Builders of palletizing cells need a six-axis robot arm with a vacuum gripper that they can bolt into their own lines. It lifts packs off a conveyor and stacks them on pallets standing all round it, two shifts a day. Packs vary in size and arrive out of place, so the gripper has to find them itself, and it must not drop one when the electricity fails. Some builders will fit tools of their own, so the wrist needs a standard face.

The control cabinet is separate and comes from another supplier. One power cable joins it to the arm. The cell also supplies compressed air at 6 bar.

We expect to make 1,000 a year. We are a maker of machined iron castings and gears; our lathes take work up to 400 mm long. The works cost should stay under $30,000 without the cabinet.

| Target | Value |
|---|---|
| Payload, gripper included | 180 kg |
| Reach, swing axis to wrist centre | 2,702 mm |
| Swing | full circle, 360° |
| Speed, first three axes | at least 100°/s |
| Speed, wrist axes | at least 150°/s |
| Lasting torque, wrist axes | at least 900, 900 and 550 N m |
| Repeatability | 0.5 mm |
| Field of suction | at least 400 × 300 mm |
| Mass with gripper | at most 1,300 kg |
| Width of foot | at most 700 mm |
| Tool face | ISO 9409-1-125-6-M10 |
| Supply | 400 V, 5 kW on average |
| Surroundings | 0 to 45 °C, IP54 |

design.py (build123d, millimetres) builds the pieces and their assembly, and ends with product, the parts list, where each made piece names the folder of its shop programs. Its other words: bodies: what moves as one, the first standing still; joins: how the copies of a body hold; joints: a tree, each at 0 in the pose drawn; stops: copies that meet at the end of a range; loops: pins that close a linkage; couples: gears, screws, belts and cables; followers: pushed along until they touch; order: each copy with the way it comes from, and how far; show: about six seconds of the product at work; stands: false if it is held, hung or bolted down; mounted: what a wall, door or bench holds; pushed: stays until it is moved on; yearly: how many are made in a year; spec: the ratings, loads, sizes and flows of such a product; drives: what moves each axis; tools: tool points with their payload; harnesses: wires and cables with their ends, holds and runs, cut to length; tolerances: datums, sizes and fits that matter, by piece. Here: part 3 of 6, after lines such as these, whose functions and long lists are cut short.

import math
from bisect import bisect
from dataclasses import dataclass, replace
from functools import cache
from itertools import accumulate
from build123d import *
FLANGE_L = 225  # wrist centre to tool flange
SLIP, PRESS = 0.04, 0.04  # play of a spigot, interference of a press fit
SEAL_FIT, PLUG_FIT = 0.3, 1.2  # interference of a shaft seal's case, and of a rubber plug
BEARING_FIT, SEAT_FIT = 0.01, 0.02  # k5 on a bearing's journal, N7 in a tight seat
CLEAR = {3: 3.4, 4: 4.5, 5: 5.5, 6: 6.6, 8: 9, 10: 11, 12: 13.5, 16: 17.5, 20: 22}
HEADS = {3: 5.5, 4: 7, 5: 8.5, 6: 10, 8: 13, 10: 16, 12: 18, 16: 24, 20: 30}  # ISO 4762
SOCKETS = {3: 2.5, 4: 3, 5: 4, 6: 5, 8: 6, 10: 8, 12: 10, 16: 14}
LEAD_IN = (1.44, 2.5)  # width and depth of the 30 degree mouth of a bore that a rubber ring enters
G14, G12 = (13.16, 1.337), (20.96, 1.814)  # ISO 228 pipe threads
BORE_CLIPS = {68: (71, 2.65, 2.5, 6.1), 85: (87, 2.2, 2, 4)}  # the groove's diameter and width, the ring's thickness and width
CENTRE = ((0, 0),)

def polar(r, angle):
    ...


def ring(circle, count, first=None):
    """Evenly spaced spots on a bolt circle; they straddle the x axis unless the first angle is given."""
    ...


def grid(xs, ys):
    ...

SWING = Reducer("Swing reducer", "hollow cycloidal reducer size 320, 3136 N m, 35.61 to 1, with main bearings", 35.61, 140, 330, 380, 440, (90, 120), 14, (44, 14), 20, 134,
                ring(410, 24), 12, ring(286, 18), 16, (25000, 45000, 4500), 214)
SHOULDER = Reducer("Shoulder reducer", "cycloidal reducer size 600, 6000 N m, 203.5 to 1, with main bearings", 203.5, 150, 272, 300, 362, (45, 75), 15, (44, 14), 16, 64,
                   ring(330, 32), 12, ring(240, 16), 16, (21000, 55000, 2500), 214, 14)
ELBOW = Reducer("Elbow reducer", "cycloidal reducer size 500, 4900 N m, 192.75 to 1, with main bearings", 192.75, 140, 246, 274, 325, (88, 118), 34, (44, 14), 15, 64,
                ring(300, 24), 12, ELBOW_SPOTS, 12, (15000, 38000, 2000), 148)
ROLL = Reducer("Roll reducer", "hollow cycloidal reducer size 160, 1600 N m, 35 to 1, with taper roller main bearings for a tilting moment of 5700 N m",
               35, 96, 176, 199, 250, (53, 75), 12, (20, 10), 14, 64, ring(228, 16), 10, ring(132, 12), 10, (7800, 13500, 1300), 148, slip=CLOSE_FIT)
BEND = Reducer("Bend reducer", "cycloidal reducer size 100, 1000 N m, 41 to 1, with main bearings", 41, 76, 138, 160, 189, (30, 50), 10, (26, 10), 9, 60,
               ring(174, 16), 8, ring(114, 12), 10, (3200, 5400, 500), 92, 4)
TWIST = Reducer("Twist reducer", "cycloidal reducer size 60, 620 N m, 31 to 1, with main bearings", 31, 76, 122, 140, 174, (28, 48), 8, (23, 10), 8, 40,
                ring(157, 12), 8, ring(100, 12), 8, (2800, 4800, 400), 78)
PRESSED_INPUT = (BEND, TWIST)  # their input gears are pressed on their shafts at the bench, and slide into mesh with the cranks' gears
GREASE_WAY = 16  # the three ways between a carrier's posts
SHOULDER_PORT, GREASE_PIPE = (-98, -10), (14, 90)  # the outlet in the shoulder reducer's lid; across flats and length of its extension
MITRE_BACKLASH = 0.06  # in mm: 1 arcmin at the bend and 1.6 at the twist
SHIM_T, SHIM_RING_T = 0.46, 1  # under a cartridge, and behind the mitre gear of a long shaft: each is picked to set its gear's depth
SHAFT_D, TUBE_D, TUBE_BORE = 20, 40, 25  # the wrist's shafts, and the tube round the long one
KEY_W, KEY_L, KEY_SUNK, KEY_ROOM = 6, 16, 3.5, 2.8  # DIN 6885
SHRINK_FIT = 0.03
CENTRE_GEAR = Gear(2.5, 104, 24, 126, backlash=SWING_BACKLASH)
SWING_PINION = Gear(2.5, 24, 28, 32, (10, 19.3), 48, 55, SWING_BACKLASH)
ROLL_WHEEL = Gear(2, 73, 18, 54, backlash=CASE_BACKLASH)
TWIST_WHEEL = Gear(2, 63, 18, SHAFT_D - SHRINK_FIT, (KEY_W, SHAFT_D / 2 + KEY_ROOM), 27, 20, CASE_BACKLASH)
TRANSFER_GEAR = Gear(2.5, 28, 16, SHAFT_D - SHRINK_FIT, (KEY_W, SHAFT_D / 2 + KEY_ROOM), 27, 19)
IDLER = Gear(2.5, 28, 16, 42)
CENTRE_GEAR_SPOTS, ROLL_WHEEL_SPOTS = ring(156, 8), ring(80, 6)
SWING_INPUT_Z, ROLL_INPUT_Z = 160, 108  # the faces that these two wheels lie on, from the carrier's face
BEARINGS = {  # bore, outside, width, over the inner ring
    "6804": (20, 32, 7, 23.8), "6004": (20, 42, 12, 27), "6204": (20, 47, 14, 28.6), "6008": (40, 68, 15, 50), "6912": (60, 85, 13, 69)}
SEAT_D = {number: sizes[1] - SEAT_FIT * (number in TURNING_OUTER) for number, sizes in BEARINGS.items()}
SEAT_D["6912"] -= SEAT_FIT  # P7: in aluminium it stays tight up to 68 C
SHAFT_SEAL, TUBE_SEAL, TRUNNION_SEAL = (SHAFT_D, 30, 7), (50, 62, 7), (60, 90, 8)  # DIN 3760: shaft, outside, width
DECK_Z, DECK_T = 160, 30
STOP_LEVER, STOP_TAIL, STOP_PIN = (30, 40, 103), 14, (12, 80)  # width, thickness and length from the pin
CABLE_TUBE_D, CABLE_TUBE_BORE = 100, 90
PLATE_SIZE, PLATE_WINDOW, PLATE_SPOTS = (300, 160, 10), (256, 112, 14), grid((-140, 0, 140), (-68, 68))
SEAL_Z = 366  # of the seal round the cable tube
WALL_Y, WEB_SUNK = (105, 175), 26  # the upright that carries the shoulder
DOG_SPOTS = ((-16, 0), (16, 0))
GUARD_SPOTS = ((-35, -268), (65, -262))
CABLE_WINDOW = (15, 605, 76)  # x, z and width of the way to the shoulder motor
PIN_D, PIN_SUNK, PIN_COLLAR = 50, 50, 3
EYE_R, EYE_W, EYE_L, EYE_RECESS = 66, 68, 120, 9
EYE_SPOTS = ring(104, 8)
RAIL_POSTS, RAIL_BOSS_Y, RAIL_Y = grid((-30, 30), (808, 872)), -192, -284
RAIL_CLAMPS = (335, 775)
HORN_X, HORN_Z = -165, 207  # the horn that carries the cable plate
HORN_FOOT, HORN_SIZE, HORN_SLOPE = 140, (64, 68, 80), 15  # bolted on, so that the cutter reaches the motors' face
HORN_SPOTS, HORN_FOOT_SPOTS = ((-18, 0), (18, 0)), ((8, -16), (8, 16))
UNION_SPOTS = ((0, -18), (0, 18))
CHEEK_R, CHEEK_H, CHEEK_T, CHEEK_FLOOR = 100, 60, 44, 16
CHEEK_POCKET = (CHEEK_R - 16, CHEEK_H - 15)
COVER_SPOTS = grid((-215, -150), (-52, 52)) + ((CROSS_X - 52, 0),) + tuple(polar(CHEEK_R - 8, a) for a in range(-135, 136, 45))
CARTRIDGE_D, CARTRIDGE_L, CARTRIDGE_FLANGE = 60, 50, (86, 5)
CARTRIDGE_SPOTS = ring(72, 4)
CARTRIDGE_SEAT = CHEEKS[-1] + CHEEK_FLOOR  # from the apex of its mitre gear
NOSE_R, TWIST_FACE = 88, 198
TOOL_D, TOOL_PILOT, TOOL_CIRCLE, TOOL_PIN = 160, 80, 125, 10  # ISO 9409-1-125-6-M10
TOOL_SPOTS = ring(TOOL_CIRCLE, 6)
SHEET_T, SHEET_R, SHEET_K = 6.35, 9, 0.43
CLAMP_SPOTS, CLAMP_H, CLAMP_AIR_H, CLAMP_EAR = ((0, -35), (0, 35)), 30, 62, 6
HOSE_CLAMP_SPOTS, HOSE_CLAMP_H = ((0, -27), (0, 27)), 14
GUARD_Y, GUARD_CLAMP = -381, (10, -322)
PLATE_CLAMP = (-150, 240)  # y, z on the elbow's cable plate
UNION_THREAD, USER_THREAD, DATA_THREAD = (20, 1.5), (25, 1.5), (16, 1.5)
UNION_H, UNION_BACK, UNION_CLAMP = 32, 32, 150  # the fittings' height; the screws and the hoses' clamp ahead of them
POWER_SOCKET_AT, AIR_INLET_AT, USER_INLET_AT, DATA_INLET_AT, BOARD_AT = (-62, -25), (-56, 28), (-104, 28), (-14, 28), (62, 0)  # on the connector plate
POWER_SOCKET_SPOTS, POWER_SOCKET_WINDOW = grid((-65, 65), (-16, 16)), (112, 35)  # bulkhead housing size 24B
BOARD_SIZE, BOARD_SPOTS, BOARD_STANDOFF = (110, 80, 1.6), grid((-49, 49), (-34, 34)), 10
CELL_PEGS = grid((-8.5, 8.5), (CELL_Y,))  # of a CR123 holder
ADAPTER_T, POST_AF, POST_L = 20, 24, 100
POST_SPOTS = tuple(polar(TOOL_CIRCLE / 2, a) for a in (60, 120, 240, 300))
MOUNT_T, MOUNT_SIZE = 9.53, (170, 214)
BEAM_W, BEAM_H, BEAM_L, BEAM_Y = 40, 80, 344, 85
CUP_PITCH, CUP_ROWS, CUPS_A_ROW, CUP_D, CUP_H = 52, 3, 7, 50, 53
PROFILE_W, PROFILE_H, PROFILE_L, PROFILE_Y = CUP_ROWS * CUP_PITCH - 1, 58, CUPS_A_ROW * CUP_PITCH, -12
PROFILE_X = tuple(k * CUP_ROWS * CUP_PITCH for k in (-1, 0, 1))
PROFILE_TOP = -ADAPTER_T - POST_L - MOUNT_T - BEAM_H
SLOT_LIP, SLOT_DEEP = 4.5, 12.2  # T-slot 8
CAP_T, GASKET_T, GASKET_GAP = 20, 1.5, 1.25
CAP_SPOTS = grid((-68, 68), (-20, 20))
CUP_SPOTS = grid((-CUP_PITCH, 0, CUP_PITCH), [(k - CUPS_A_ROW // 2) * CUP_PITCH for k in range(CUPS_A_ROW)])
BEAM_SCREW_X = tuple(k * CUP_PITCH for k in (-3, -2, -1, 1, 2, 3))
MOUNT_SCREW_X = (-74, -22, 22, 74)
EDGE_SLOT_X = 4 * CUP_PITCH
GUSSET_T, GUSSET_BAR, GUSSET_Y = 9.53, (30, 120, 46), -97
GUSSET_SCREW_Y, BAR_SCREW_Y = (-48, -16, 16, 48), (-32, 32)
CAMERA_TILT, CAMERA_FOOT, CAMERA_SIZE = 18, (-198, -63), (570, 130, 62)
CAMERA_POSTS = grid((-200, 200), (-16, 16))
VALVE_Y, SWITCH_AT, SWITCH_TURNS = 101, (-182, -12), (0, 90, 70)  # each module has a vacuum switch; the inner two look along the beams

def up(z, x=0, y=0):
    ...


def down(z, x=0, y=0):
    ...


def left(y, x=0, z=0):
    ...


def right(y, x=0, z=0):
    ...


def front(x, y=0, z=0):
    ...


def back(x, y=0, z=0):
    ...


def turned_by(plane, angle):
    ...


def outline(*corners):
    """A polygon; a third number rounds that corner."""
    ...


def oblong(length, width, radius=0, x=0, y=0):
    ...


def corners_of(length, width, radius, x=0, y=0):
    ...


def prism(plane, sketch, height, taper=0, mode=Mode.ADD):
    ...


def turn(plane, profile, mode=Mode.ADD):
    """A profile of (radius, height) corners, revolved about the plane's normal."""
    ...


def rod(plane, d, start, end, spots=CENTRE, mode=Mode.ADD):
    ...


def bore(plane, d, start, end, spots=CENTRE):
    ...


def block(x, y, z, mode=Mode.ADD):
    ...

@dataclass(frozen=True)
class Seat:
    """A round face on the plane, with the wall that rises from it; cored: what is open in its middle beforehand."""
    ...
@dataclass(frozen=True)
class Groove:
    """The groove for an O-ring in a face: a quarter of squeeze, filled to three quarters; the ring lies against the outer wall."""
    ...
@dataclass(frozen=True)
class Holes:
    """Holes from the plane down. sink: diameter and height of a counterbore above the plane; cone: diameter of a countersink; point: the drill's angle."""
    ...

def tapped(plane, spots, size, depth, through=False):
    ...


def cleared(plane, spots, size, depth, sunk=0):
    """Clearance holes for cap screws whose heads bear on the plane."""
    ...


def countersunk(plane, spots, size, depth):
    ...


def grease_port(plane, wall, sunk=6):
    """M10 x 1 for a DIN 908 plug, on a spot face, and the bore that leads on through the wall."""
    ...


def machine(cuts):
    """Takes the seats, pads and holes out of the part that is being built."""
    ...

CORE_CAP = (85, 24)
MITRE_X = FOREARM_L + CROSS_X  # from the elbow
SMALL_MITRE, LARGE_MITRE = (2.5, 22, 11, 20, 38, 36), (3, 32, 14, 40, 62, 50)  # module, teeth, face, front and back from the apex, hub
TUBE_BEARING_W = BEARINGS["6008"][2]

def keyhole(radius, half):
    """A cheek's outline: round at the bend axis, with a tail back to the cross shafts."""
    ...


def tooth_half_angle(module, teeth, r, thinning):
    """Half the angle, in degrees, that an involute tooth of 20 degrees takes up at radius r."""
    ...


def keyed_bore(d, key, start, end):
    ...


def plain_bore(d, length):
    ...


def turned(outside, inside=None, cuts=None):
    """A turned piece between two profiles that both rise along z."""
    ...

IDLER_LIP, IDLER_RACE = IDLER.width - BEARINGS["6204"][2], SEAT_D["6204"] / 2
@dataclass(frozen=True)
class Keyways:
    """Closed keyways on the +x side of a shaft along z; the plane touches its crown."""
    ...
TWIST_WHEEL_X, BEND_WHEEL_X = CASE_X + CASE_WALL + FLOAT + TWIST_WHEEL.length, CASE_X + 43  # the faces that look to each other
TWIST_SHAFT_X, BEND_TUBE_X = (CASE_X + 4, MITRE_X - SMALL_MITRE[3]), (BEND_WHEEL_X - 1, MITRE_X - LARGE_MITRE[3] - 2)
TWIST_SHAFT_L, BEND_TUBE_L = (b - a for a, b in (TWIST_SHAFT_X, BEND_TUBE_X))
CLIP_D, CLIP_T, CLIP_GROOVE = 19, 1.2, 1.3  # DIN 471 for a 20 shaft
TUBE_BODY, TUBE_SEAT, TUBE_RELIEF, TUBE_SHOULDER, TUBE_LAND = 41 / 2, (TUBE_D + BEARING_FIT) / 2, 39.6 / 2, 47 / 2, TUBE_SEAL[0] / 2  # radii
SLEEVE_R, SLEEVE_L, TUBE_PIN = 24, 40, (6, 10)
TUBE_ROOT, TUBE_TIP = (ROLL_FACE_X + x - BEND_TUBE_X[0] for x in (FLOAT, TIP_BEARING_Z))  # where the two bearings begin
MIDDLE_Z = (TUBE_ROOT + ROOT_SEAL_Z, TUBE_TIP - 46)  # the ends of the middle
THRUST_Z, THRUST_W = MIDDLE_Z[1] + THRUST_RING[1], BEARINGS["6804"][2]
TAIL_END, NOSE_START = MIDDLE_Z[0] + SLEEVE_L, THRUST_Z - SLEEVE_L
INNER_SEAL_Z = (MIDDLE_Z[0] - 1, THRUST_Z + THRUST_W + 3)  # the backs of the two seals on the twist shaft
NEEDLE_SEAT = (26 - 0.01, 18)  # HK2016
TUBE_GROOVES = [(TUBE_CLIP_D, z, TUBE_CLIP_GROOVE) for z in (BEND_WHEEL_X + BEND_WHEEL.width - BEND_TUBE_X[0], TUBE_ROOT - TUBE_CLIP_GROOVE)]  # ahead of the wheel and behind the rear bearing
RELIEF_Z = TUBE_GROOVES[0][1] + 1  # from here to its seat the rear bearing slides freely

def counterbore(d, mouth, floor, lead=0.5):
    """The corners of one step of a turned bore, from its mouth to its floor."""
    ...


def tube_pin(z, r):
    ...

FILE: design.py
TAIL_OUT = [(TUBE_SEAT - 0.35, 0), (TUBE_SEAT, 1), (TUBE_SEAT, RELIEF_Z), (TUBE_RELIEF, RELIEF_Z), (TUBE_RELIEF, TUBE_ROOT), (TUBE_SEAT, TUBE_ROOT + 1), (TUBE_SEAT, TUBE_ROOT + TUBE_BEARING_W),
            (TUBE_SHOULDER, TUBE_ROOT + TUBE_BEARING_W), (TUBE_LAND, TUBE_ROOT + TUBE_BEARING_W + 4), (TUBE_LAND, MIDDLE_Z[0]), (SLEEVE_R, MIDDLE_Z[0] + 4), (SLEEVE_R, TAIL_END)]
TAIL_IN = (counterbore(TUBE_BORE, 0, INNER_SEAL_Z[0] - SHAFT_SEAL[2]) + counterbore(SHAFT_SEAL[1], MIDDLE_Z[0], INNER_SEAL_Z[0] - SHAFT_SEAL[2])[::-1]
           + counterbore(TUBE_D, TAIL_END, MIDDLE_Z[0])[::-1])
NOSE_OUT = [(SLEEVE_R - 1, NOSE_START), (SLEEVE_R, NOSE_START + 3), (SLEEVE_R, TUBE_TIP - 14), (TUBE_LAND, TUBE_TIP - 10), (TUBE_LAND, TUBE_TIP - 0.5), (TUBE_SHOULDER, TUBE_TIP), (TUBE_SEAT, TUBE_TIP),
            (TUBE_SEAT, BEND_TUBE_L - 1.5), (TUBE_SEAT - 0.35, BEND_TUBE_L)]
THRUST_SHOULDER = THRUST_Z + THRUST_W + 0.02
NOSE_IN = [*counterbore(TUBE_D, NOSE_START, THRUST_Z), *counterbore(SEAT_D["6804"], THRUST_Z, THRUST_SHOULDER), *counterbore(SHAFT_SEAL[1], THRUST_SHOULDER, INNER_SEAL_Z[1] + SHAFT_SEAL[2], 0.2),
           (TUBE_BORE / 2, INNER_SEAL_Z[1] + SHAFT_SEAL[2]), (TUBE_BORE / 2, BEND_TUBE_L - NEEDLE_SEAT[1]), *counterbore(NEEDLE_SEAT[0], BEND_TUBE_L, BEND_TUBE_L - NEEDLE_SEAT[1])[::-1]]
MIDDLE_END = [(TUBE_D / 2, 0), ((TUBE_D + PRESS) / 2, 2), ((TUBE_D + PRESS) / 2, SLEEVE_L + 2), (TUBE_BODY, SLEEVE_L + 2)]
BEND_TUBE = [(r, MIDDLE_Z[0] + z) for r, z in MIDDLE_END] + [(r, MIDDLE_Z[1] - z) for r, z in MIDDLE_END[::-1]]
PIN_Z = (TAIL_END - SLEEVE_L / 2, NOSE_START + SLEEVE_L / 2)
TAIL_CUTS, TAIL_JIG = {"keyway": Keyways(TUBE_D, (9.5,))}, {"pin": tube_pin(PIN_Z[0], SLEEVE_R)}
NOSE_CUTS, NOSE_JIG = {"keyway": Keyways(TUBE_D, (BEND_TUBE_L - 10.5,))}, {"pin": tube_pin(PIN_Z[1], SLEEVE_R)}
BEND_TUBE_JIG = {"pins": [tube_pin(z, TUBE_BODY) for z in PIN_Z]}

REAR_BEARING_X = TWIST_WHEEL_X - TWIST_WHEEL.length - BEARINGS["6004"][2]
THRUST_X = (BEND_TUBE_X[0] + THRUST_Z, BEND_TUBE_X[0] + THRUST_Z + THRUST_W)
# Circlips behind the rear bearing, ahead of the wheel, on both sides of the locating bearing, and behind the mitre gear's shim
TWIST_GROOVES = [(CLIP_D, x - TWIST_SHAFT_X[0], CLIP_GROOVE) for x in (REAR_BEARING_X - CLIP_GROOVE, TWIST_WHEEL_X, THRUST_X[0] - CLIP_T, THRUST_X[1] + CLIP_T - CLIP_GROOVE,
                                                                      MITRE_X - SMALL_MITRE[4] - SHIM_RING_T - CLIP_GROOVE)]
TWIST_SHAFT = [(SHAFT_D / 2 - 0.3, 0), (SHAFT_D / 2, 0.5), (SHAFT_D / 2, TWIST_SHAFT_L - 1), (SHAFT_D / 2 - 0.5, TWIST_SHAFT_L)]
TWIST_SHAFT_CUTS = {"keyways": Keyways(SHAFT_D, (TWIST_WHEEL_X - TWIST_WHEEL.length / 2 - TWIST_SHAFT_X[0], TWIST_SHAFT_L - 9.5))}


def grooved(outside, grooves, cuts=None, inside=None):
    with BuildPart() as shaft:
        add(turned(outside, inside, cuts))
        for d, z, width in grooves:
            turn(up(z), [(d / 2, 0), (d, 0), (d, width), (d / 2, width)], Mode.SUBTRACT)
    return shaft.part


def make_twist_shaft():
    return grooved(TWIST_SHAFT, TWIST_GROOVES, TWIST_SHAFT_CUTS)


def make_bend_tube():
    return turned(BEND_TUBE, [(TUBE_BORE / 2, z) for z in MIDDLE_Z], BEND_TUBE_JIG)


def make_bend_tube_tail():
    return grooved(TAIL_OUT, TUBE_GROOVES, TAIL_CUTS | TAIL_JIG, TAIL_IN)


def make_bend_tube_nose():
    return turned(NOSE_OUT, NOSE_IN, NOSE_CUTS | NOSE_JIG)


# A cartridge and what it carries are measured from the face that its flange lies on
GEAR_TOP = CARTRIDGE_FLANGE[1] + TRANSFER_GEAR.length
JOURNAL_R = (SHAFT_D + BEARING_FIT) / 2
SHAFT_TIP, SHAFT_COLLAR = (z - CARTRIDGE_SEAT for z in SMALL_MITRE[3:5])
CROSS_SHAFT = [(9.5, SHAFT_TIP), (JOURNAL_R, SHAFT_TIP + 0.5), (JOURNAL_R, SHAFT_COLLAR), (12.5, SHAFT_COLLAR), (12.5, -CARTRIDGE_L), (JOURNAL_R, -CARTRIDGE_L),
               (JOURNAL_R, GEAR_TOP + 3), (9.5, GEAR_TOP + 3.5)]
CROSS_GROOVE = (CLIP_D, GEAR_TOP, CLIP_GROOVE)  # diameter, from, width
CROSS_SHAFT_CUTS = {"keyways": Keyways(SHAFT_D, (SHAFT_TIP + 9.5, GEAR_TOP - 9.5))}
DRAW_THREADS = {"ends": [tapped(up(CROSS_SHAFT[-1][1]), CENTRE, 8, 14), tapped(down(SHAFT_TIP), CENTRE, 8, 14)]}  # a draw bolt pulls each gear on, so that no bearing takes the force
CARTRIDGE_OUT = [(29, -CARTRIDGE_L), ((CARTRIDGE_D - 0.01) / 2, LEAD_IN[1] - CARTRIDGE_L), ((CARTRIDGE_D - 0.01) / 2, SHIM_T), (CARTRIDGE_FLANGE[0] / 2, SHIM_T),
                 (CARTRIDGE_FLANGE[0] / 2, CARTRIDGE_FLANGE[1])]
RACE_R = SEAT_D["6004"] / 2
# The outer gear is drawn home through both inner rings and the spacer, on to the shaft's collar. The spacer is ground longer than the web between the outer rings.
SPACER_Z, END_PLAY = (BEARINGS["6004"][2] - CARTRIDGE_L, CARTRIDGE_FLANGE[1] - BEARINGS["6004"][2]), 0.04
SPACER_L = SPACER_Z[1] - SPACER_Z[0]
SPACER_OUT, SPACER_IN = [(13, 0), (13, SPACER_L)], plain_bore(SHAFT_D + 0.1, SPACER_L)
CARTRIDGE_IN = [(21.5, -CARTRIDGE_L), (RACE_R, 0.5 - CARTRIDGE_L), (RACE_R, SPACER_Z[0]), (18, SPACER_Z[0]), (18, SPACER_Z[1] - END_PLAY), (RACE_R, SPACER_Z[1] - END_PLAY), (RACE_R, 4.5), (21.5, 5)]
CARTRIDGE_CUTS = {"screws": countersunk(up(CARTRIDGE_FLANGE[1]), CARTRIDGE_SPOTS, 5, CARTRIDGE_FLANGE[1]),
                  "grease ways": Holes(up(CARTRIDGE_FLANGE[1]), ring(51, 4, 0), 5, CARTRIDGE_L + CARTRIDGE_FLANGE[1], through=True)}
IDLER_BEARING_Z = GEAR_TOP - IDLER.width + IDLER_LIP
IDLER_PIN = [(9.5, 0.5 - CHEEK_FLOOR), ((SHAFT_D + PRESS) / 2, 1.5 - CHEEK_FLOOR), ((SHAFT_D + PRESS) / 2, 0), (12.5, 0), (12.5, IDLER_BEARING_Z), (SHAFT_D / 2, IDLER_BEARING_Z),
             (SHAFT_D / 2, GEAR_TOP + 3), (9.5, GEAR_TOP + 3.5)]


def make_cross_shaft():
    return grooved(CROSS_SHAFT, [CROSS_GROOVE], CROSS_SHAFT_CUTS | DRAW_THREADS)


def make_idler_pin():
    return grooved(IDLER_PIN, [CROSS_GROOVE])


def make_bearing_cartridge():
    return turned(CARTRIDGE_OUT, CARTRIDGE_IN, CARTRIDGE_CUTS)


def make_bearing_spacer():
    return turned(SPACER_OUT, SPACER_IN)


TUBE_Z = (DECK_Z - DECK_T, SEAL_Z + 15)
CABLE_TUBE_OUT = [(49, TUBE_Z[0]), (CABLE_TUBE_D / 2 + PRESS, TUBE_Z[0] + 2), (CABLE_TUBE_D / 2 + PRESS, DECK_Z - 5), (53, DECK_Z - 5), (53, DECK_Z - 0.5),
                  (CABLE_TUBE_D / 2, DECK_Z - 0.5), (CABLE_TUBE_D / 2, TUBE_Z[1] - 3), (49, TUBE_Z[1])]
CABLE_TUBE_IN = [(CABLE_TUBE_BORE / 2 + 2, TUBE_Z[0]), (CABLE_TUBE_BORE / 2, TUBE_Z[0] + 3), (CABLE_TUBE_BORE / 2, TUBE_Z[1] - 3), (CABLE_TUBE_BORE / 2 + 2, TUBE_Z[1])]


def make_cable_tube():
    return turned(CABLE_TUBE_OUT, CABLE_TUBE_IN)


EYE_PLAY = 0.15
PIN_END = PIN_COLLAR + EYE_W - EYE_RECESS + 2 * EYE_PLAY
PIVOT_PIN = [(24, -PIN_SUNK), (PIN_D / 2 + 0.03, 2 - PIN_SUNK), (PIN_D / 2 + 0.03, 0), (33, 0), (33, PIN_COLLAR), (PIN_D / 2 - 0.015, PIN_COLLAR), (PIN_D / 2 - 0.015, PIN_END - 2), (24, PIN_END)]
PIVOT_PIN_CUTS = {"end screw": tapped(up(PIN_END), CENTRE, 8, 17)}
PIVOT_WASHER = [(35.5, 0), (36, 0.5), (36, 6.5), (35.5, 7)]
PIVOT_WASHER_CUTS = {"screw": countersunk(up(7), CENTRE, 8, 7)}
EYE_CAP = [(62, 0), (62, 5), (60, 7)]
EYE_CAP_CUTS = {"screws": countersunk(up(7), EYE_SPOTS, 6, 7)}


def make_pivot_pin():
    return turned(PIVOT_PIN, cuts=PIVOT_PIN_CUTS)


def make_pivot_retainer():
    return turned(PIVOT_WASHER, cuts=PIVOT_WASHER_CUTS)


def make_eye_cap():
    return turned(EYE_CAP, cuts=EYE_CAP_CUTS)


STANDOFF_L = RAIL_BOSS_Y - RAIL_Y
STANDOFF_STUD = [(4.8, -16), (6, -14.8), (6, -4), (4.7, -4), (4.7, 0)]  # M12 with its relief

STANDOFF_CUTS = {"screw": tapped(up(STANDOFF_L), CENTRE, 10, 20)}
POST_CUTS = {"ends": [tapped(up(POST_L), CENTRE, 10, 20), tapped(down(0), CENTRE, 10, 20)]}


def hexagon(across_flats):
    with BuildSketch() as sketch:
        RegularPolygon(across_flats / 2, 6, major_radius=False)
    return sketch.sketch


def make_standoff():
    with BuildPart() as post:
        prism(up(0), hexagon(POST_AF), STANDOFF_L)
        add(turned(STANDOFF_STUD))
        machine(STANDOFF_CUTS)
    return post.part


DOG_SIZE = (68, 40, 30)
DOG_CUTS = {"screws": cleared(up(17), DOG_SPOTS, 8, 17, DOG_SIZE[2] - 17)}


def make_swing_dog():
    with BuildPart() as dog:
        prism(up(0), oblong(*DOG_SIZE[:2]), DOG_SIZE[2])
        machine(DOG_CUTS)
    return dog.part


STOP_LEVER_CUTS = {"pin hole": Holes(up(STOP_LEVER[1] / 2), CENTRE, STOP_PIN[0] + 0.2, STOP_LEVER[1], through=True)}


def make_stop_lever():
    width, thick, length = STOP_LEVER
    with BuildPart() as lever:
        block((-width / 2, width / 2), (-STOP_TAIL, length), (-thick / 2, thick / 2))
        machine(STOP_LEVER_CUTS)
    return lever.part


HORN_CUTS = {"foot screws": cleared(up(46), HORN_FOOT_SPOTS, 8, 46, 36), "plate screws": tapped(back(-HORN_SIZE[0] / 2, 0, HORN_Z - HORN_FOOT), HORN_SPOTS, 10, 19)}


def make_cable_horn():
    half, fall = HORN_SIZE[0] / 2, HORN_SIZE[0] / 2 * math.tan(math.radians(HORN_SLOPE))
    with BuildPart() as horn:
        prism(right(HORN_SIZE[1] / 2), outline((-half, 0), (half, 0), (half, HORN_SIZE[2] - fall), (-half, HORN_SIZE[2] + fall)), HORN_SIZE[1])
        machine(HORN_CUTS)
    return horn.part


def make_gripper_post():
    with BuildPart() as post:
        prism(up(0), hexagon(POST_AF), POST_L)
        machine(POST_CUTS)
    return post.part


TOOL_T = FLANGE_L - TWIST_FACE
TOOL_FLANGE_OUT = [(TOOL_D / 2 - 1, 0), (TOOL_D / 2, 1), (TOOL_D / 2, TOOL_T + 3), (TOOL_D / 2 - 2, TOOL_T + 5)]
TOOL_FLANGE_CUTS = {
    "pilot": Seat(down(8), TOOL_PILOT, 8, fit=True),
    "carrier screws": cleared(down(10), TWIST.carrier_spots, 8, TOOL_T - 10, 10),
    "tool screws": tapped(down(0), TOOL_SPOTS, 10, 18),
    "pin hole": Holes(down(0), ((TOOL_CIRCLE / 2, 0),), TOOL_PIN, 14, reamed=True),
    "carrier seat": Seat(up(TOOL_T), TWIST.carrier_d, 5, fit=True),
    "grease": grease_port(down(12), TOOL_T - 11, 4),  # the twist reducer's outlet
}
ADAPTER_OUT = [(TOOL_D / 2 - 1, -ADAPTER_T), (TOOL_D / 2, 1 - ADAPTER_T), (TOOL_D / 2, 0), ((TOOL_PILOT - SLIP) / 2, 0), ((TOOL_PILOT - SLIP) / 2, 5), (TOOL_PILOT / 2 - 1, 6)]
ADAPTER_CUTS = {
    "post screws": cleared(up(-11), POST_SPOTS, 10, ADAPTER_T - 11, 11),
    "tool screws": cleared(up(0), TOOL_SPOTS, 10, ADAPTER_T),
    "pin hole": Holes(up(0), ((TOOL_CIRCLE / 2, 0),), TOOL_PIN + 0.1, ADAPTER_T, through=True, reamed=True),
    "way to the grease plug": Holes(up(6), CENTRE, 20, ADAPTER_T + 6, through=True),
}


def make_tool_flange():
    return turned(TOOL_FLANGE_OUT, cuts=TOOL_FLANGE_CUTS)


def make_gripper_adapter():
    return turned(ADAPTER_OUT, cuts=ADAPTER_CUTS)


# ================================================================ sheet and plate
BEND_START = -SHEET_R - SHEET_T  # the flange's outer face is y = 0
BEND_ALLOWANCE = math.pi / 2 * (SHEET_R + SHEET_K * SHEET_T)


def rise(height):
    """Where a height on the flange lies in the flat."""
    return 2 * BEND_START + BEND_ALLOWANCE + height


@dataclass(frozen=True)
class Blank:
    """A flat blank, with corners or a diameter. holes: (spots, diameter) as cut; bend: the x range of a square bend along x; cuts: what is drilled afterwards."""
    t: float
    corners: tuple | float
    holes: tuple = ()
    windows: tuple = ()
    bend: tuple = None
    cuts: dict = None

    def flat(self):
        with BuildSketch() as flat:
            add(outline(*self.corners)) if isinstance(self.corners, tuple) else Circle(self.corners / 2)
            for spots, d in self.holes:
                with Locations(*spots):
                    Circle(d / 2, mode=Mode.SUBTRACT)
            for corners in self.windows:
                add(outline(*corners), mode=Mode.SUBTRACT)
        return flat.sketch


def sheet_part(blank):
    with BuildPart() as part:
        if blank.bend:
            with BuildSketch():
                add(blank.flat())
                split(bisect_by=left(BEND_START), keep=Keep.BOTTOM)
            extrude(amount=blank.t)
            with BuildSketch(right(0, 0, -rise(0))):
                add(blank.flat())
                split(bisect_by=left(BEND_START + BEND_ALLOWANCE))
            extrude(amount=blank.t)
            with BuildSketch(right(BEND_START, sum(blank.bend) / 2, blank.t / 2)):
                Rectangle(blank.bend[1] - blank.bend[0], blank.t)
            revolve(axis=Axis((0, BEND_START, -BEND_START), (1, 0, 0)), revolution_arc=90)
        else:
            prism(up(0), blank.flat(), blank.t)
        machine(blank.cuts or {})
    return part.part


def threaded(plane, spot, thread):
    return Holes(plane, (spot,), thread[0], SHEET_T, thread[1], through=True)


def clamp_taps(seat, spots=CLAMP_SPOTS, t=SHEET_T):
    return tapped(seat, spots, 6, t, through=True)


RAIL_BACK = -60  # x of the rail's flange
GUARD = Blank(SHEET_T, ((-110, -140, 15), (62, -140, 15), (62, rise(72), 20), (0, rise(104), 60), (-120, rise(116), 40), (-160, rise(150), 15), (-215, rise(126), 15),
                        (-195, rise(40), 15), (-110, rise(34), 10)),
              (([(-x, GUARD_Y - y) for x, y in GUARD_SPOTS], CLEAR[10]),), bend=(-110, 62),
              cuts={"clamp": clamp_taps(up(SHEET_T, -GUARD_CLAMP[0], GUARD_Y - GUARD_CLAMP[1]))})
RAIL = Blank(SHEET_T, ((245, -106, 8), (890, -106, 8), (890, rise(38), 6), (245, rise(38), 6)), bend=(245, 890),
             cuts={"posts": cleared(up(SHEET_T), [(z, RAIL_BACK - x) for x, z in RAIL_POSTS], 10, SHEET_T), "clamps": [clamp_taps(up(SHEET_T, z, RAIL_BACK)) for z in RAIL_CLAMPS]})
CABLE_PLATE = Blank(SHEET_T, ((45, 188, 8), (45, 245, 8), (16, 290, 8), (-170, 290, 8), (-250, 236, 8), (-245, 188, 8)),
                    (([(y, HORN_Z) for y, _ in HORN_SPOTS], CLEAR[10]),), cuts={"clamp": clamp_taps(up(SHEET_T, *PLATE_CLAMP))})
UNION_BRACKET = Blank(SHEET_T, ((-44, -UNION_CLAMP - 12, 10), (44, -UNION_CLAMP - 12, 10), (70, -50, 20), (70, rise(UNION_H + 22), 12), (-44, rise(UNION_H + 22), 12)),
                      (([(y, -UNION_BACK) for _, y in UNION_SPOTS], CLEAR[6]),), bend=(-44, 70),
                      cuts={"union": threaded(left(0, 0, UNION_H), (-22, 0), UNION_THREAD), "socket": threaded(left(0, 0, UNION_H), (18, 0), USER_THREAD),
                            "data": threaded(left(0, 0, UNION_H), (54, 0), DATA_THREAD),
                            "clamp": clamp_taps(turned_by(up(SHEET_T, 0, -UNION_CLAMP), -90), HOSE_CLAMP_SPOTS)})
CONNECTOR_PLATE = Blank(SHEET_T, corners_of(*PLATE_SIZE), ((PLATE_SPOTS, CLEAR[6]),), (corners_of(*POWER_SOCKET_WINDOW, 3, *POWER_SOCKET_AT),),
                        cuts={"power socket": tapped(up(SHEET_T, *POWER_SOCKET_AT), POWER_SOCKET_SPOTS, 4, SHEET_T, True),
                              "board": tapped(down(0, *BOARD_AT), BOARD_SPOTS, 3, SHEET_T, True),
                              "union": threaded(up(SHEET_T), AIR_INLET_AT, UNION_THREAD), "socket": threaded(up(SHEET_T), USER_INLET_AT, USER_THREAD),
                              "data": threaded(up(SHEET_T), DATA_INLET_AT, DATA_THREAD)})
SHIM = Blank(SHIM_T, CARTRIDGE_FLANGE[0], ((CENTRE, CARTRIDGE_D + 0.6), (CARTRIDGE_SPOTS, CLEAR[5])))
PLATE_GASKET = Blank(GASKET_T, corners_of(*PLATE_SIZE), ((PLATE_SPOTS, CLEAR[6]),), (corners_of(*PLATE_WINDOW),))
MOUNT_PLATE = Blank(MOUNT_T, corners_of(*MOUNT_SIZE, 10), ((CENTRE, 60),),
                    cuts={"posts": cleared(down(0), POST_SPOTS, 10, MOUNT_T), "beams": cleared(up(MOUNT_T), grid(MOUNT_SCREW_X, (-BEAM_Y, BEAM_Y)), 8, MOUNT_T)})
GUSSET_EDGE = Plane((*CAMERA_FOOT, GUSSET_T / 2), (0, 0, 1), (*polar(1, 180 + CAMERA_TILT), 0))  # the slanted edge that the camera bar lies on
GUSSET_SCREW_Z = PROFILE_TOP + GUSSET_BAR[2] - 10
GUSSET = Blank(GUSSET_T, ((-26, PROFILE_TOP + 22, 6), (-100, -45, 40), (*[a + b for a, b in zip(CAMERA_FOOT, polar(30, 90 + CAMERA_TILT))], 3),
                          (*[a - b for a, b in zip(CAMERA_FOOT, polar(133, 90 + CAMERA_TILT))], 6)),
               ((((-118, -98),), 46),), cuts={"foot": cleared(up(GUSSET_T, GUSSET_Y, GUSSET_SCREW_Z), grid(GUSSET_SCREW_Y, (0,)), 6, GUSSET_T),
                                              "edge": tapped(GUSSET_EDGE, grid((0,), (-16, 16)), 5, 14)})
CAMERA_BAR_X = EDGE_SLOT_X + GUSSET_BAR[0] / 2 + GUSSET_T / 2
CAMERA_BAR = Blank(GUSSET_T, corners_of(2 * CAMERA_BAR_X + 16, 60, 5),
                   cuts={"ends": cleared(up(GUSSET_T), grid((-CAMERA_BAR_X, CAMERA_BAR_X), (-16, 16)), 5, GUSSET_T), "posts": cleared(down(0), CAMERA_POSTS, 10, GUSSET_T)})
CHAMBER = ((-58, -19, 3), (58, -19, 3), (71, -8, 3), (71, 8, 3), (62, 12, 3), (39, 12, 2), (39, 20, 2), (13, 20, 2), (13, 12, 2),
           (-13, 12, 2), (-13, 20, 2), (-39, 20, 2), (-39, 12, 2), (-62, 12, 3), (-71, 8, 3), (-71, -8, 3))  # the vacuum room of a suction profile
GASKET = Blank(GASKET_T, corners_of(PROFILE_W, PROFILE_H, 3), ((CAP_SPOTS, CLEAR[6]),), (corners_of(116, 30, 6, 0, -4),))


def make_conduit_guard():
    return sheet_part(GUARD)


def make_cartridge_shim():
    return sheet_part(SHIM)


def make_conduit_rail():
    return sheet_part(RAIL)


def make_cable_plate():
    return sheet_part(CABLE_PLATE)


def make_union_bracket():
    return sheet_part(UNION_BRACKET)


def make_connector_plate():
    return sheet_part(CONNECTOR_PLATE)


def make_mount_plate():
    return sheet_part(MOUNT_PLATE)


def make_camera_gusset():
    return sheet_part(GUSSET)


def make_camera_bar():
    return sheet_part(CAMERA_BAR)


def make_cap_gasket():
    return sheet_part(GASKET)


def make_plate_gasket():
    return sheet_part(PLATE_GASKET)


def make_cover_gasket():
    with BuildPart() as gasket:
        prism(up(0), keyhole(CHEEK_R, CHEEK_H), GASKET_T)
        prism(up(0), keyhole(*CHEEK_POCKET), GASKET_T, mode=Mode.SUBTRACT)
        bore(up(0), CLEAR[5], 0, GASKET_T, COVER_SPOTS)
    return gasket.part


def make_encoder_board():
    return sheet_part(Blank(BOARD_SIZE[2], corners_of(*BOARD_SIZE[:2], 3), ((BOARD_SPOTS + CELL_PEGS, 3.2),)))


# ================================================================ gripper profiles, each extruded along z
def profile_corners():
    """A suction profile's outside: three T-slots on top, and a groove along each side."""
    w, h = PROFILE_W / 2, PROFILE_H / 2
    slot = [(4, h), (4, h - SLOT_LIP), (8, h - SLOT_LIP), (8, h - SLOT_DEEP)]
    side = [(w - 2, -h), (w, 2 - h), (w, -3), (w - 2.5, -3), (w - 2.5, 3), (w, 3), (w, h - 2), (w - 2, h)]
    slots = [(x + u, v) for x in (CUP_PITCH, 0, -CUP_PITCH) for u, v in slot + [(-u, v) for u, v in slot[::-1]]]
    return side + slots + [(-u, v) for u, v in side[::-1]]


PROFILE_CUTS = {
    "cups": Holes(right(-PROFILE_H / 2), CUP_SPOTS, G14[0], 12, G14[1], through=True),
    "gauge port": Holes(left(PROFILE_H / 2), ((SWITCH_AT[0] - PROFILE_X[0], SWITCH_AT[1] - PROFILE_Y),), G14[0], 10, G14[1], through=True),
    "cap screws": [tapped(up(PROFILE_L / 2), CAP_SPOTS, 6, 16), tapped(down(-PROFILE_L / 2), CAP_SPOTS, 6, 16)],
}
BEAM_VOID = corners_of(BEAM_W - 16, BEAM_H - 26, 6, 0, -4)
BEAM_CUTS = {"slot screws": cleared(left(BEAM_H / 2 - 11), grid((0,), BEAM_SCREW_X), 8, BEAM_H - 11, 11),
             "plate screws": tapped(left(BEAM_H / 2), grid((0,), MOUNT_SCREW_X), 8, 17, True),
             "clamp screws": tapped(turned_by(left(BEAM_H / 2, 0, -2.5 * CUP_PITCH), 30), HOSE_CLAMP_SPOTS, 6, 14)}
END_CAP_CUTS = {"screws": cleared(up(CAP_T - 8), CAP_SPOTS, 6, CAP_T - 8, 8), "port": Holes(up(CAP_T), ((0, -3),), G12[0], CAP_T, G12[1], through=True)}
GUSSET_BAR_CUTS = {"slot screws": cleared(up(GUSSET_BAR[2] - 12), grid((0,), BAR_SCREW_Y), 8, GUSSET_BAR[2] - 12, 12),
                   "gusset screws": tapped(front(GUSSET_BAR[0] / 2, 0, GUSSET_BAR[2] - 10), grid(GUSSET_SCREW_Y, (0,)), 6, 14)}


def make_suction_profile():
    with BuildPart() as profile:
        prism(up(-PROFILE_L / 2), outline(*profile_corners()), PROFILE_L)
        prism(up(-PROFILE_L / 2), outline(*CHAMBER), PROFILE_L, mode=Mode.SUBTRACT)
        machine(PROFILE_CUTS)
    return profile.part


def make_gripper_beam():
    with BuildPart() as beam:
        prism(up(-BEAM_L / 2), oblong(BEAM_W, BEAM_H, 3), BEAM_L)
        prism(up(-BEAM_L / 2), outline(*BEAM_VOID), BEAM_L, mode=Mode.SUBTRACT)
        machine(BEAM_CUTS)
    return beam.part


def make_end_cap():
    with BuildPart() as cap:
        prism(up(0), oblong(PROFILE_W, PROFILE_H), CAP_T)
        machine(END_CAP_CUTS)
    return cap.part


def make_gusset_bar():
    with BuildPart() as bar:
        prism(up(0), oblong(*GUSSET_BAR[:2]), GUSSET_BAR[2])
        machine(GUSSET_BAR_CUTS)
    return bar.part


# ================================================================ bought: motors
def band(inner_d, outer_d, start, end):
    with BuildPart() as part:
        rod(up(0), outer_d, start, end)
        bore(up(0), inner_d, start, end)
    return part.part


def socket_on(motor, power):
    """The socket's housing, from its mouth back into the motor."""
    mouth, d = motor.socket(power), max(motor.plug, 26) if power else 15
    rod(mouth, d, -14, 0)
    prism(mouth.offset(-12), oblong(d + (16 if motor.angled else 2), d + 2, 4, -7 * motor.angled), -18 if not power else -26 if motor.angled else -15)


def bearing_heights(motor):
    return 6, motor.frame_l - motor.bearing[1] - 3


def make_motor_stator(motor):
    side, (front_z, rear_z), (race, width) = motor.square - 4, bearing_heights(motor), motor.bearing
    with BuildPart() as frame:
        with BuildSketch():
            Rectangle(motor.square, motor.square)
            Circle(motor.corners / 2, mode=Mode.INTERSECT)
            with Locations(*ring(motor.circle, 4)):
                Circle(CLEAR[motor.screw] / 2, mode=Mode.SUBTRACT)
        extrude(amount=motor.flange_t)
        for start, end, less in ((motor.flange_t, 42, 0), (42, motor.frame_l - 46, 5), (motor.frame_l - 46, motor.frame_l, 0)):  # end shields and stack
            with BuildSketch(up(start)):
                Rectangle(side - less, side - less)
                Rectangle(*[motor.circle - HEADS[motor.screw] - 6 - less] * 2, rotation=45, mode=Mode.INTERSECT)
                fillet(vertices(), 8)
            extrude(amount=end - start)
        turn(up(0), [(0, -4), (motor.pilot_d / 2 - 0.6, -4), ((motor.pilot_d - motor.slip) / 2, -3.4), ((motor.pilot_d - motor.slip) / 2, 0), (0, 0)])
        socket_on(motor, True)
        machine({"O-ring": Groove(down(0), motor.o_ring, 2)})
        bore(up(0), motor.collar[0] + 6, -4, motor.frame_l)
        bore(up(0), motor.seal_d, -4, 3)
        bore(up(0), race, front_z, rear_z + width)
        bore(up(0), motor.rotor[0] + 1.5, front_z + width, rear_z)
    return frame.part


def make_motor_rotor(motor):
    (collar, reach), (d, end), (key_w, key_top) = motor.collar, motor.shaft, motor.key
    core = (sum(bearing_heights(motor)) + motor.bearing[1] - motor.rotor[1]) / 2
    with BuildPart() as rotor:
        turn(up(0), [(0, -end), (d / 2 - 1, -end), (d / 2, 1 - end), (d / 2, -reach), (0, -reach)])
        rod(up(0), collar, -reach, motor.frame_l + 20)
        rod(up(core), motor.rotor[0], 0, motor.rotor[1])
        rod(up(motor.frame_l), motor.brake[0] - 26, 10, 16)  # the brake's disc
        rod(up(motor.frame_l), 12, 0, motor.brake[1] + 14)  # the encoder's stub
        prism(turned_by(front(d / 2 - 3, 0, -(reach + end) / 2), 90), oblong(end - reach - 6, key_w - 0.02, 2), key_top - d / 2 + 3)
        machine({"end screw": tapped(down(-end), CENTRE, motor.end_screw, 24)})
    return rotor.part


def make_motor_brake(motor):
    r, h = motor.brake[0] / 2, motor.brake[1]
    with BuildPart() as brake:
        turn(up(motor.frame_l), [(22, 0), (r, 0), (r, 18), (r - 2, 19), (r - 2, 22), (r, 23), (r, h, 6), (8, h), (8, 22), (22, 22), (22, 16.2), (r - 11, 16.2), (r - 11, 9.8), (22, 9.8)])
    return brake.part


def make_motor_encoder(motor):
    r, h = motor.encoder[0] / 2, motor.encoder[1]
    with BuildPart() as encoder:
        turn(up(motor.frame_l + motor.brake[1]), [(6.5, 0), (r, 0), (r - 1, h, 6), (0, h), (0, 16), (6.5, 16)])
        socket_on(motor, False)
    return encoder.part


def make_motor_bearing(motor):
    return band(motor.collar[0] + 0.06, motor.bearing[0], 0, motor.bearing[1])


def make_lip_seal(shaft_d, outer_d, width):
    r, out = shaft_d / 2, outer_d / 2
    h = out - r
    with BuildPart() as seal:
        turn(up(0), [(r + 0.2 * h, 0), (out, 0), (out, width), (out - 0.25 * h, width), (out - 0.25 * h, 0.3 * width), (r + 0.4 * h, 0.3 * width), (r + 0.3 * h, 0.95 * width), (r, 0.72 * width)])
    return seal.part


def make_shaft_seal(shaft_d, outer_d, width):
    return make_lip_seal(shaft_d, outer_d + SEAL_FIT, width)


def make_o_ring(bore_d, cord):
    with BuildPart() as seal:
        Torus((bore_d + cord) / 2, cord / 2)
    return seal.part


# ================================================================ bought: reducers
def case_holes(unit):
    start, end = unit.flange
    if unit is SHOULDER:
        return tapped(up(end), unit.case_spots, unit.case_screw, end - start, through=True)
    sunk = 13 * (unit is ELBOW)
    return cleared(down(start + sunk), unit.case_spots, unit.case_screw, end - start - sunk, sunk)


def case_cuts(unit):
    return {"screws": case_holes(unit), "port": [Holes(up(unit.length + unit.lid), (SHOULDER_PORT,), 10, unit.lid - 4, 1, True)] * (unit is SHOULDER)}


def face_groove(unit):
    return Groove(down(0), unit.face_ring, 2)


def carrier_holes(unit):
    if unit is ROLL:
        return cleared(up(unit.length - 11), unit.carrier_spots, unit.carrier_screw, unit.length - 11, 11)
    return tapped(down(0), [(x, -y) for x, y in unit.carrier_spots], unit.carrier_screw, min(unit.cheeks[0] - 7, 2 * unit.carrier_screw))


def o_ring_z(unit):
    return unit.flange[1] + 10


def make_reducer_case(unit):
    r, out, rim = unit.carrier_d / 2, (unit.case_d - unit.slip) / 2, unit.flange_d / 2
    (start, end), groove = unit.flange, o_ring_z(unit)
    pins = (unit.cheeks[0] + unit.bearing, unit.length - unit.cheeks[1] - unit.bearing)  # the pin ring, between the main bearings
    tail = out - 5 if unit is SHOULDER else out
    neck = [(out, end + 23), (tail, end + 25)] if tail < out else []
    with BuildPart() as case:
        turn(up(0), [(r + 5, unit.proud), (out, unit.proud), (out, start), (rim, start, 1), (rim, end, 1), (out, end), (out, groove - 2), (out - 2.4, groove - 2), (out - 2.4, groove + 2),
                     (out, groove + 2), *neck, (tail, unit.length - 1), (tail - 1, unit.length), (r + 0.5, unit.length), (r + 0.5, pins[1]), (r - unit.bearing + 0.5, pins[1]),
                     (r - unit.bearing + 0.5, pins[0]), (r + 0.5, pins[0]), (r + 0.5, unit.proud + 7), (r + 5, unit.proud + 7)])
        if unit.lid:  # the shoulder's shuts the grease in; the bend's has windows to the wrist housing
            room = 4 if unit is SHOULDER else 1.5
            turn(up(unit.length), [(0, 1), (28, 1), (28, room), (r + 0.5, room), (r + 0.5, 0), (tail - 1, 0), (tail - 1, unit.lid), (0, unit.lid)])
        if unit is BEND:
            bore(up(unit.length), 30, 0, unit.lid, ring(80, 6))
        machine(case_cuts(unit))
    return case.part


def collar_z(unit):
    """Where the input runs in the carrier."""
    return unit.length - 16


def make_reducer_carrier(unit):
    r, inner, collar = (unit.carrier_d - unit.slip) / 2, unit.bore / 2, collar_z(unit)
    waist, low, high = unit.carrier_d / 2 - unit.bearing, unit.cheeks[0], unit.length - unit.cheeks[1]
    race = [] if unit in PRESSED_INPUT else [(inner, collar + 8.05), (inner + 5, collar + 8.05), (inner + 5, collar - 0.05), (inner, collar - 0.05)]
    with BuildPart() as carrier:
        turn(up(0), [(inner + 1, 0), (r - 1, 0), (r, 1), (r, low), (waist, low), (waist, high), (r, high), (r, unit.length), (inner + 1, unit.length), (inner, unit.length - 1),
                     *race, (inner, 1)])
        bore(up(0), GREASE_WAY, 0, unit.length, ring(unit.bore + GREASE_WAY - 4, 3))
        if unit is SHOULDER:  # a recess leads the grease in from beside the motor
            bore(up(0), unit.face_ring - 5, 0, 4)
        machine({"screws": carrier_holes(unit), "O-ring": face_groove(unit)})
    return carrier.part


def make_main_bearing(unit):
    return band(unit.carrier_d - 2 * unit.bearing + 0.06, unit.carrier_d + 1, 0.03, unit.bearing)


INPUT_TAPS = {SWING: tapped(up(SWING_INPUT_Z), CENTRE_GEAR_SPOTS, 8, 14, True), ROLL: tapped(up(ROLL_INPUT_Z), ROLL_WHEEL_SPOTS, 6, 11, True)}


def make_reducer_input(unit):
    d, key = unit.bore - 0.1, (KEY_W, SHAFT_D / 2 + KEY_ROOM)
    with BuildPart() as gear:
        if unit not in PRESSED_INPUT:
            rod(up(collar_z(unit)), d + 9, 0, 8)
        if unit in INPUT_TAPS:  # a sleeve with a flange for its wheel
            taps, wheel, hollow = INPUT_TAPS[unit], *((CENTRE_GEAR, CABLE_TUBE_D + 4) if unit is SWING else (ROLL_WHEEL, TUBE_D + 4))
            rod(taps.plane, d, -0.6 * taps.plane.origin.Z, 0)
            rod(taps.plane, 2 * math.hypot(*taps.spots[0]) + 2.5 * taps.d, -taps.depth, 0)
            rod(taps.plane, wheel.bore - SLIP, 0, 8)
            bore(taps.plane, hollow, -200, 8)
            machine({"screws": taps})
        elif unit is SHOULDER:
            rod(up(0), d, -35, unit.length)
            keyed_bore(SWING_PINION.bore + SLIP, SWING_PINION.key, -35, 20)
        elif unit is ELBOW:
            rod(up(0), d, 20, 152)
            keyed_bore(SWING_PINION.bore + SLIP, SWING_PINION.key, 98, 152)
        elif unit is BEND:
            rod(up(0), d - 2, 54, unit.length)
            keyed_bore(SHAFT_D - SHRINK_FIT, key, 54, unit.length)
        else:
            rod(up(0), d - 2, 30, 82)
            rod(up(0), 27, 82, 85)
            keyed_bore(SHAFT_D - SHRINK_FIT, key, 60, 85)
            bore(up(0), CLEAR[8], 30, 60)
    return gear.part


def make_mitre_gear(size, bore_d, tight=SHRINK_FIT):
    """A straight mitre gear with its apex at the origin."""
    module, teeth, face, front_z, back_z, hub_d = size
    cone = module * teeth / math.sqrt(2)  # from the apex to the heel, and the radius of the spur gear that stands for it there
    toe, virtual = 1 - face / cone, teeth * math.sqrt(2)

    def heel(r):
        """Radius and height of the heel's point at radius r of that spur gear."""
        return r / math.sqrt(2), (2 * cone - r) / math.sqrt(2)

    root, tip = cone - 1.25 * module, cone + module
    flank = [(r, tooth_half_angle(module, virtual, r, MITRE_BACKLASH / 2)) for r in (root - 0.6, cone - 0.6 * module, cone, cone + 0.5 * module, tip)]
    section = [polar(r, side * half) for side in (-1, 1) for r, half in flank[::-side]]
    ends = [Face(Wire.make_polygon([Vector(heel(u)[0], v, heel(u)[1]) * k for u, v in section])) for k in (toe, 1)]
    (r0, z0), (r1, z1) = heel(root), heel(root - 4)
    with BuildPart() as gear:
        turn(up(0), [(0, front_z), (r0 * toe - 3, front_z), (r0 * (toe - 0.01), z0 * (toe - 0.01)), (r0 * 1.01, z0 * 1.01), (r1, z1 + 1), (hub_d / 2, z1 + 1), (hub_d / 2, back_z), (0, back_z)])
        tooth = loft(ends, ruled=True, mode=Mode.PRIVATE)
        with PolarLocations(0, teeth):
            add(tooth)
        keyed_bore(bore_d - tight, (KEY_W, bore_d / 2 + KEY_ROOM), 0, back_z)
        turn(up(back_z), [(0, -1), (bore_d / 2 - 0.5, -1), (bore_d / 2 + 0.5, 0), (0, 0)], Mode.SUBTRACT)
    return gear.part


# ================================================================ bought: standard parts
def make_screw(size, length, head="cap"):
    """ISO 4762, or ISO 10642 with its origin in the head's top."""
    r, top = size / 2, size if head == "cap" else 0
    crown = [(r, 0), (HEADS[size] / 2, 0), (HEADS[size] / 2, 0.9 * size), (HEADS[size] / 2 - 0.09 * size, size)] if top else [(r, -0.62 * size), (1.12 * size, 0)]
    with BuildPart() as screw:
        turn(up(0), [(0, -length), (r - 0.5, -length), (r, 0.5 - length), *crown, (0, top)])
        prism(down(top), hexagon(SOCKETS[size] - (not top)), (0.55 if top else 0.44) * size, mode=Mode.SUBTRACT)
    return screw.part


def make_bearing_ring(number, inner):
    d, outside, width, over = BEARINGS[number]
    play = 0 if inner else 0.05
    r, half = over / 2 + play, width / 6 + play
    race = [(r, 0), (r, width / 2 - half), (r - 1, width / 2 - half), (r - 1, width / 2 + half), (r, width / 2 + half), (r, width)]
    return turned(race, [(d / 2, 0), (d / 2, width)]) if inner else turned([(outside / 2, 0), (outside / 2, width)], race)


def make_key():
    with BuildPart() as key:
        with BuildSketch():
            SlotOverall(KEY_L, KEY_W)
        extrude(amount=KEY_W)
    return key.part


def make_circlip(groove_d, thick, width):
    with BuildPart() as clip:
        with BuildSketch():
            Circle(groove_d / 2 + width)
            with Locations(*grid((-3.6, 3.6), (-groove_d / 2 - 1.4,))):
                Circle(2)
                Circle(0.9, mode=Mode.SUBTRACT)
            Circle(groove_d / 2, mode=Mode.SUBTRACT)
            with Locations((0, -groove_d / 2)):
                Rectangle(3.4, groove_d, mode=Mode.SUBTRACT)
        extrude(amount=thick)
    return clip.part


def make_bore_circlip(bore_d, lugs=True):
    groove_d, _, thick, width = BORE_CLIPS[bore_d]
    r, gap, lug = groove_d / 2, groove_d / 5, 0.5 * width + 0.3
    with BuildPart() as clip:
        with BuildSketch():
            Circle(r)
            Circle(r - width, mode=Mode.SUBTRACT)
            if lugs:
                with Locations(*[polar(r - lug - 0.8, 270 + side * 24) for side in (-1, 1)]):
                    Circle(lug)
                    Circle(lug / 3, mode=Mode.SUBTRACT)
            with Locations((0, -r)):
                Rectangle(gap, r, mode=Mode.SUBTRACT)
        extrude(amount=thick)
    return clip.part


def make_slot_nut():
    with BuildPart() as nut:
        block((-6.75, 6.75), (-11, 11), (-6.4, 0))
        block((-3.9, 3.9), (-11, 11), (0, 1.2))
        bore(up(0), 8, -6.4, 1.2)
    return nut.part


def make_dowel(d, length):
    r = (d + 0.01) / 2  # m6
    return turned([(0.4 * d, 0), (r, 0.1 * d), (r, length - 0.1 * d), (0.4 * d, length)])


PIPE_TAP = Holes(up(GREASE_PIPE[1]), CENTRE, 10, 11, 1)


def make_grease_pipe():
    with BuildPart() as pipe:
        prism(up(0), hexagon(GREASE_PIPE[0]), GREASE_PIPE[1])
        rod(up(0), 10, -8, 0)
        bore(up(0), 6, -8, GREASE_PIPE[1])
        machine({"plug": PIPE_TAP})
    return pipe.part


# DIN 71412 A
GREASE_NIPPLE_D = 6  # thread, major diameter
GREASE_NIPPLE_DEEP = 5.5  # length of the thread
GREASE_NIPPLE_AF = 7  # hexagon, across flats
GREASE_NIPPLE_BODY = 3  # height of the hexagon
GREASE_NIPPLE_ANGLE = 0  # the head's lean from the thread's axis
GREASE_NIPPLE_Z = 3  # height at which the head's axis leaves the thread's
GREASE_NIPPLE_OUT = 0  # along the head's axis to its foot
GREASE_NIPPLE_HEAD = 6.5  # diameter of the head's bead, which the coupler grips


def make_grease_nipple_nipple():
    lean = math.radians(GREASE_NIPPLE_ANGLE)
    along = (math.sin(lean), 0, math.cos(lean))
    with BuildPart() as nipple:
        Cylinder(GREASE_NIPPLE_D / 2, GREASE_NIPPLE_DEEP, align=(Align.CENTER, Align.CENTER, Align.MAX))
        chamfer(nipple.edges().group_by(Axis.Z)[0], 0.6)
        with BuildSketch():
            RegularPolygon(GREASE_NIPPLE_AF / 2, 6, major_radius=False, rotation=30)  # a flat faces +x
        extrude(amount=GREASE_NIPPLE_BODY)
        with BuildSketch(Plane(origin=(0, 0, GREASE_NIPPLE_Z), x_dir=(along[2], 0, -along[0]), z_dir=(0, -1, 0))):  # half the head
            f = GREASE_NIPPLE_OUT
            Polygon((0, 0), (3, 0), (3, f), (2.45, f + 1.4), (2.45, f + 2.8), (GREASE_NIPPLE_HEAD / 2, f + 3.8), (GREASE_NIPPLE_HEAD / 2, f + 4.9), (1.6, f + 7.5), (0, f + 7.5), align=None)
        revolve(axis=Axis((0, 0, GREASE_NIPPLE_Z), along))
        with Locations(Plane(origin=(0, 0, GREASE_NIPPLE_Z), x_dir=(along[2], 0, -along[0]), z_dir=along).offset(GREASE_NIPPLE_OUT + 7.5)):
            Cylinder(1, 1, mode=Mode.SUBTRACT)
            with Locations((0, 0, -0.9)):
                Sphere(0.9)  # the ball that closes it
        with Locations((0, 0, -GREASE_NIPPLE_DEEP)):
            Cylinder(1.25, GREASE_NIPPLE_DEEP + GREASE_NIPPLE_Z, align=(Align.CENTER, Align.CENTER, Align.MIN), mode=Mode.SUBTRACT)
    return nipple.part


def make_screw_plug(d, length, collar_d, collar_t, socket, deep):
    """DIN 908."""
    with BuildPart() as plug:
        rod(up(0), d, -length, 0)
        rod(up(0), collar_d, 0, collar_t)
        prism(down(collar_t), hexagon(socket), deep, mode=Mode.SUBTRACT)
    return plug.part


def make_taper_plug(d, length, socket):
    with BuildPart() as plug:
        turn(up(0), [(0, -length), (d / 2 - 0.6, -length), (d / 2, 0.6 - length), (d / 2, 0), (0, 0)])
        prism(down(0), hexagon(socket), length / 2, mode=Mode.SUBTRACT)
    return plug.part


def make_core_hole_cap():
    r, h = (CORE_CAP[0] + PLUG_FIT) / 2, CORE_CAP[1]
    return turned([(r - 1, 0), (r, 2), (r, h, 1)], [(r - 3, 0), (r - 3, h - 3), (0, h - 3), (0, h)])


def make_hole_plug():
    r = (8 + PLUG_FIT) / 2
    return turned([(r - 1, -8), (r, -6), (r, 0)])


def make_window_grommet():
    r, half = CABLE_WINDOW[2] / 2, (WALL_Y[1] - WALL_Y[0]) / 2 - WEB_SUNK
    lip = [(r + 3, -half - 4), (r + 3, -half), (r, -half)]
    return turned(lip + [(u, -z) for u, z in lip[::-1]], [(r - 6, -half - 4, 3), (r - 6, half + 4, 3)])


def make_buffer_stud(plate_d, d, length):
    return turned([(d / 2, -length), (d / 2, 0), (plate_d / 2, 0), (plate_d / 2, 3)])

def make_buffer_pad(d, height):
    return turned([(d / 2, 3), (0.45 * d, height, 0.05 * d)])
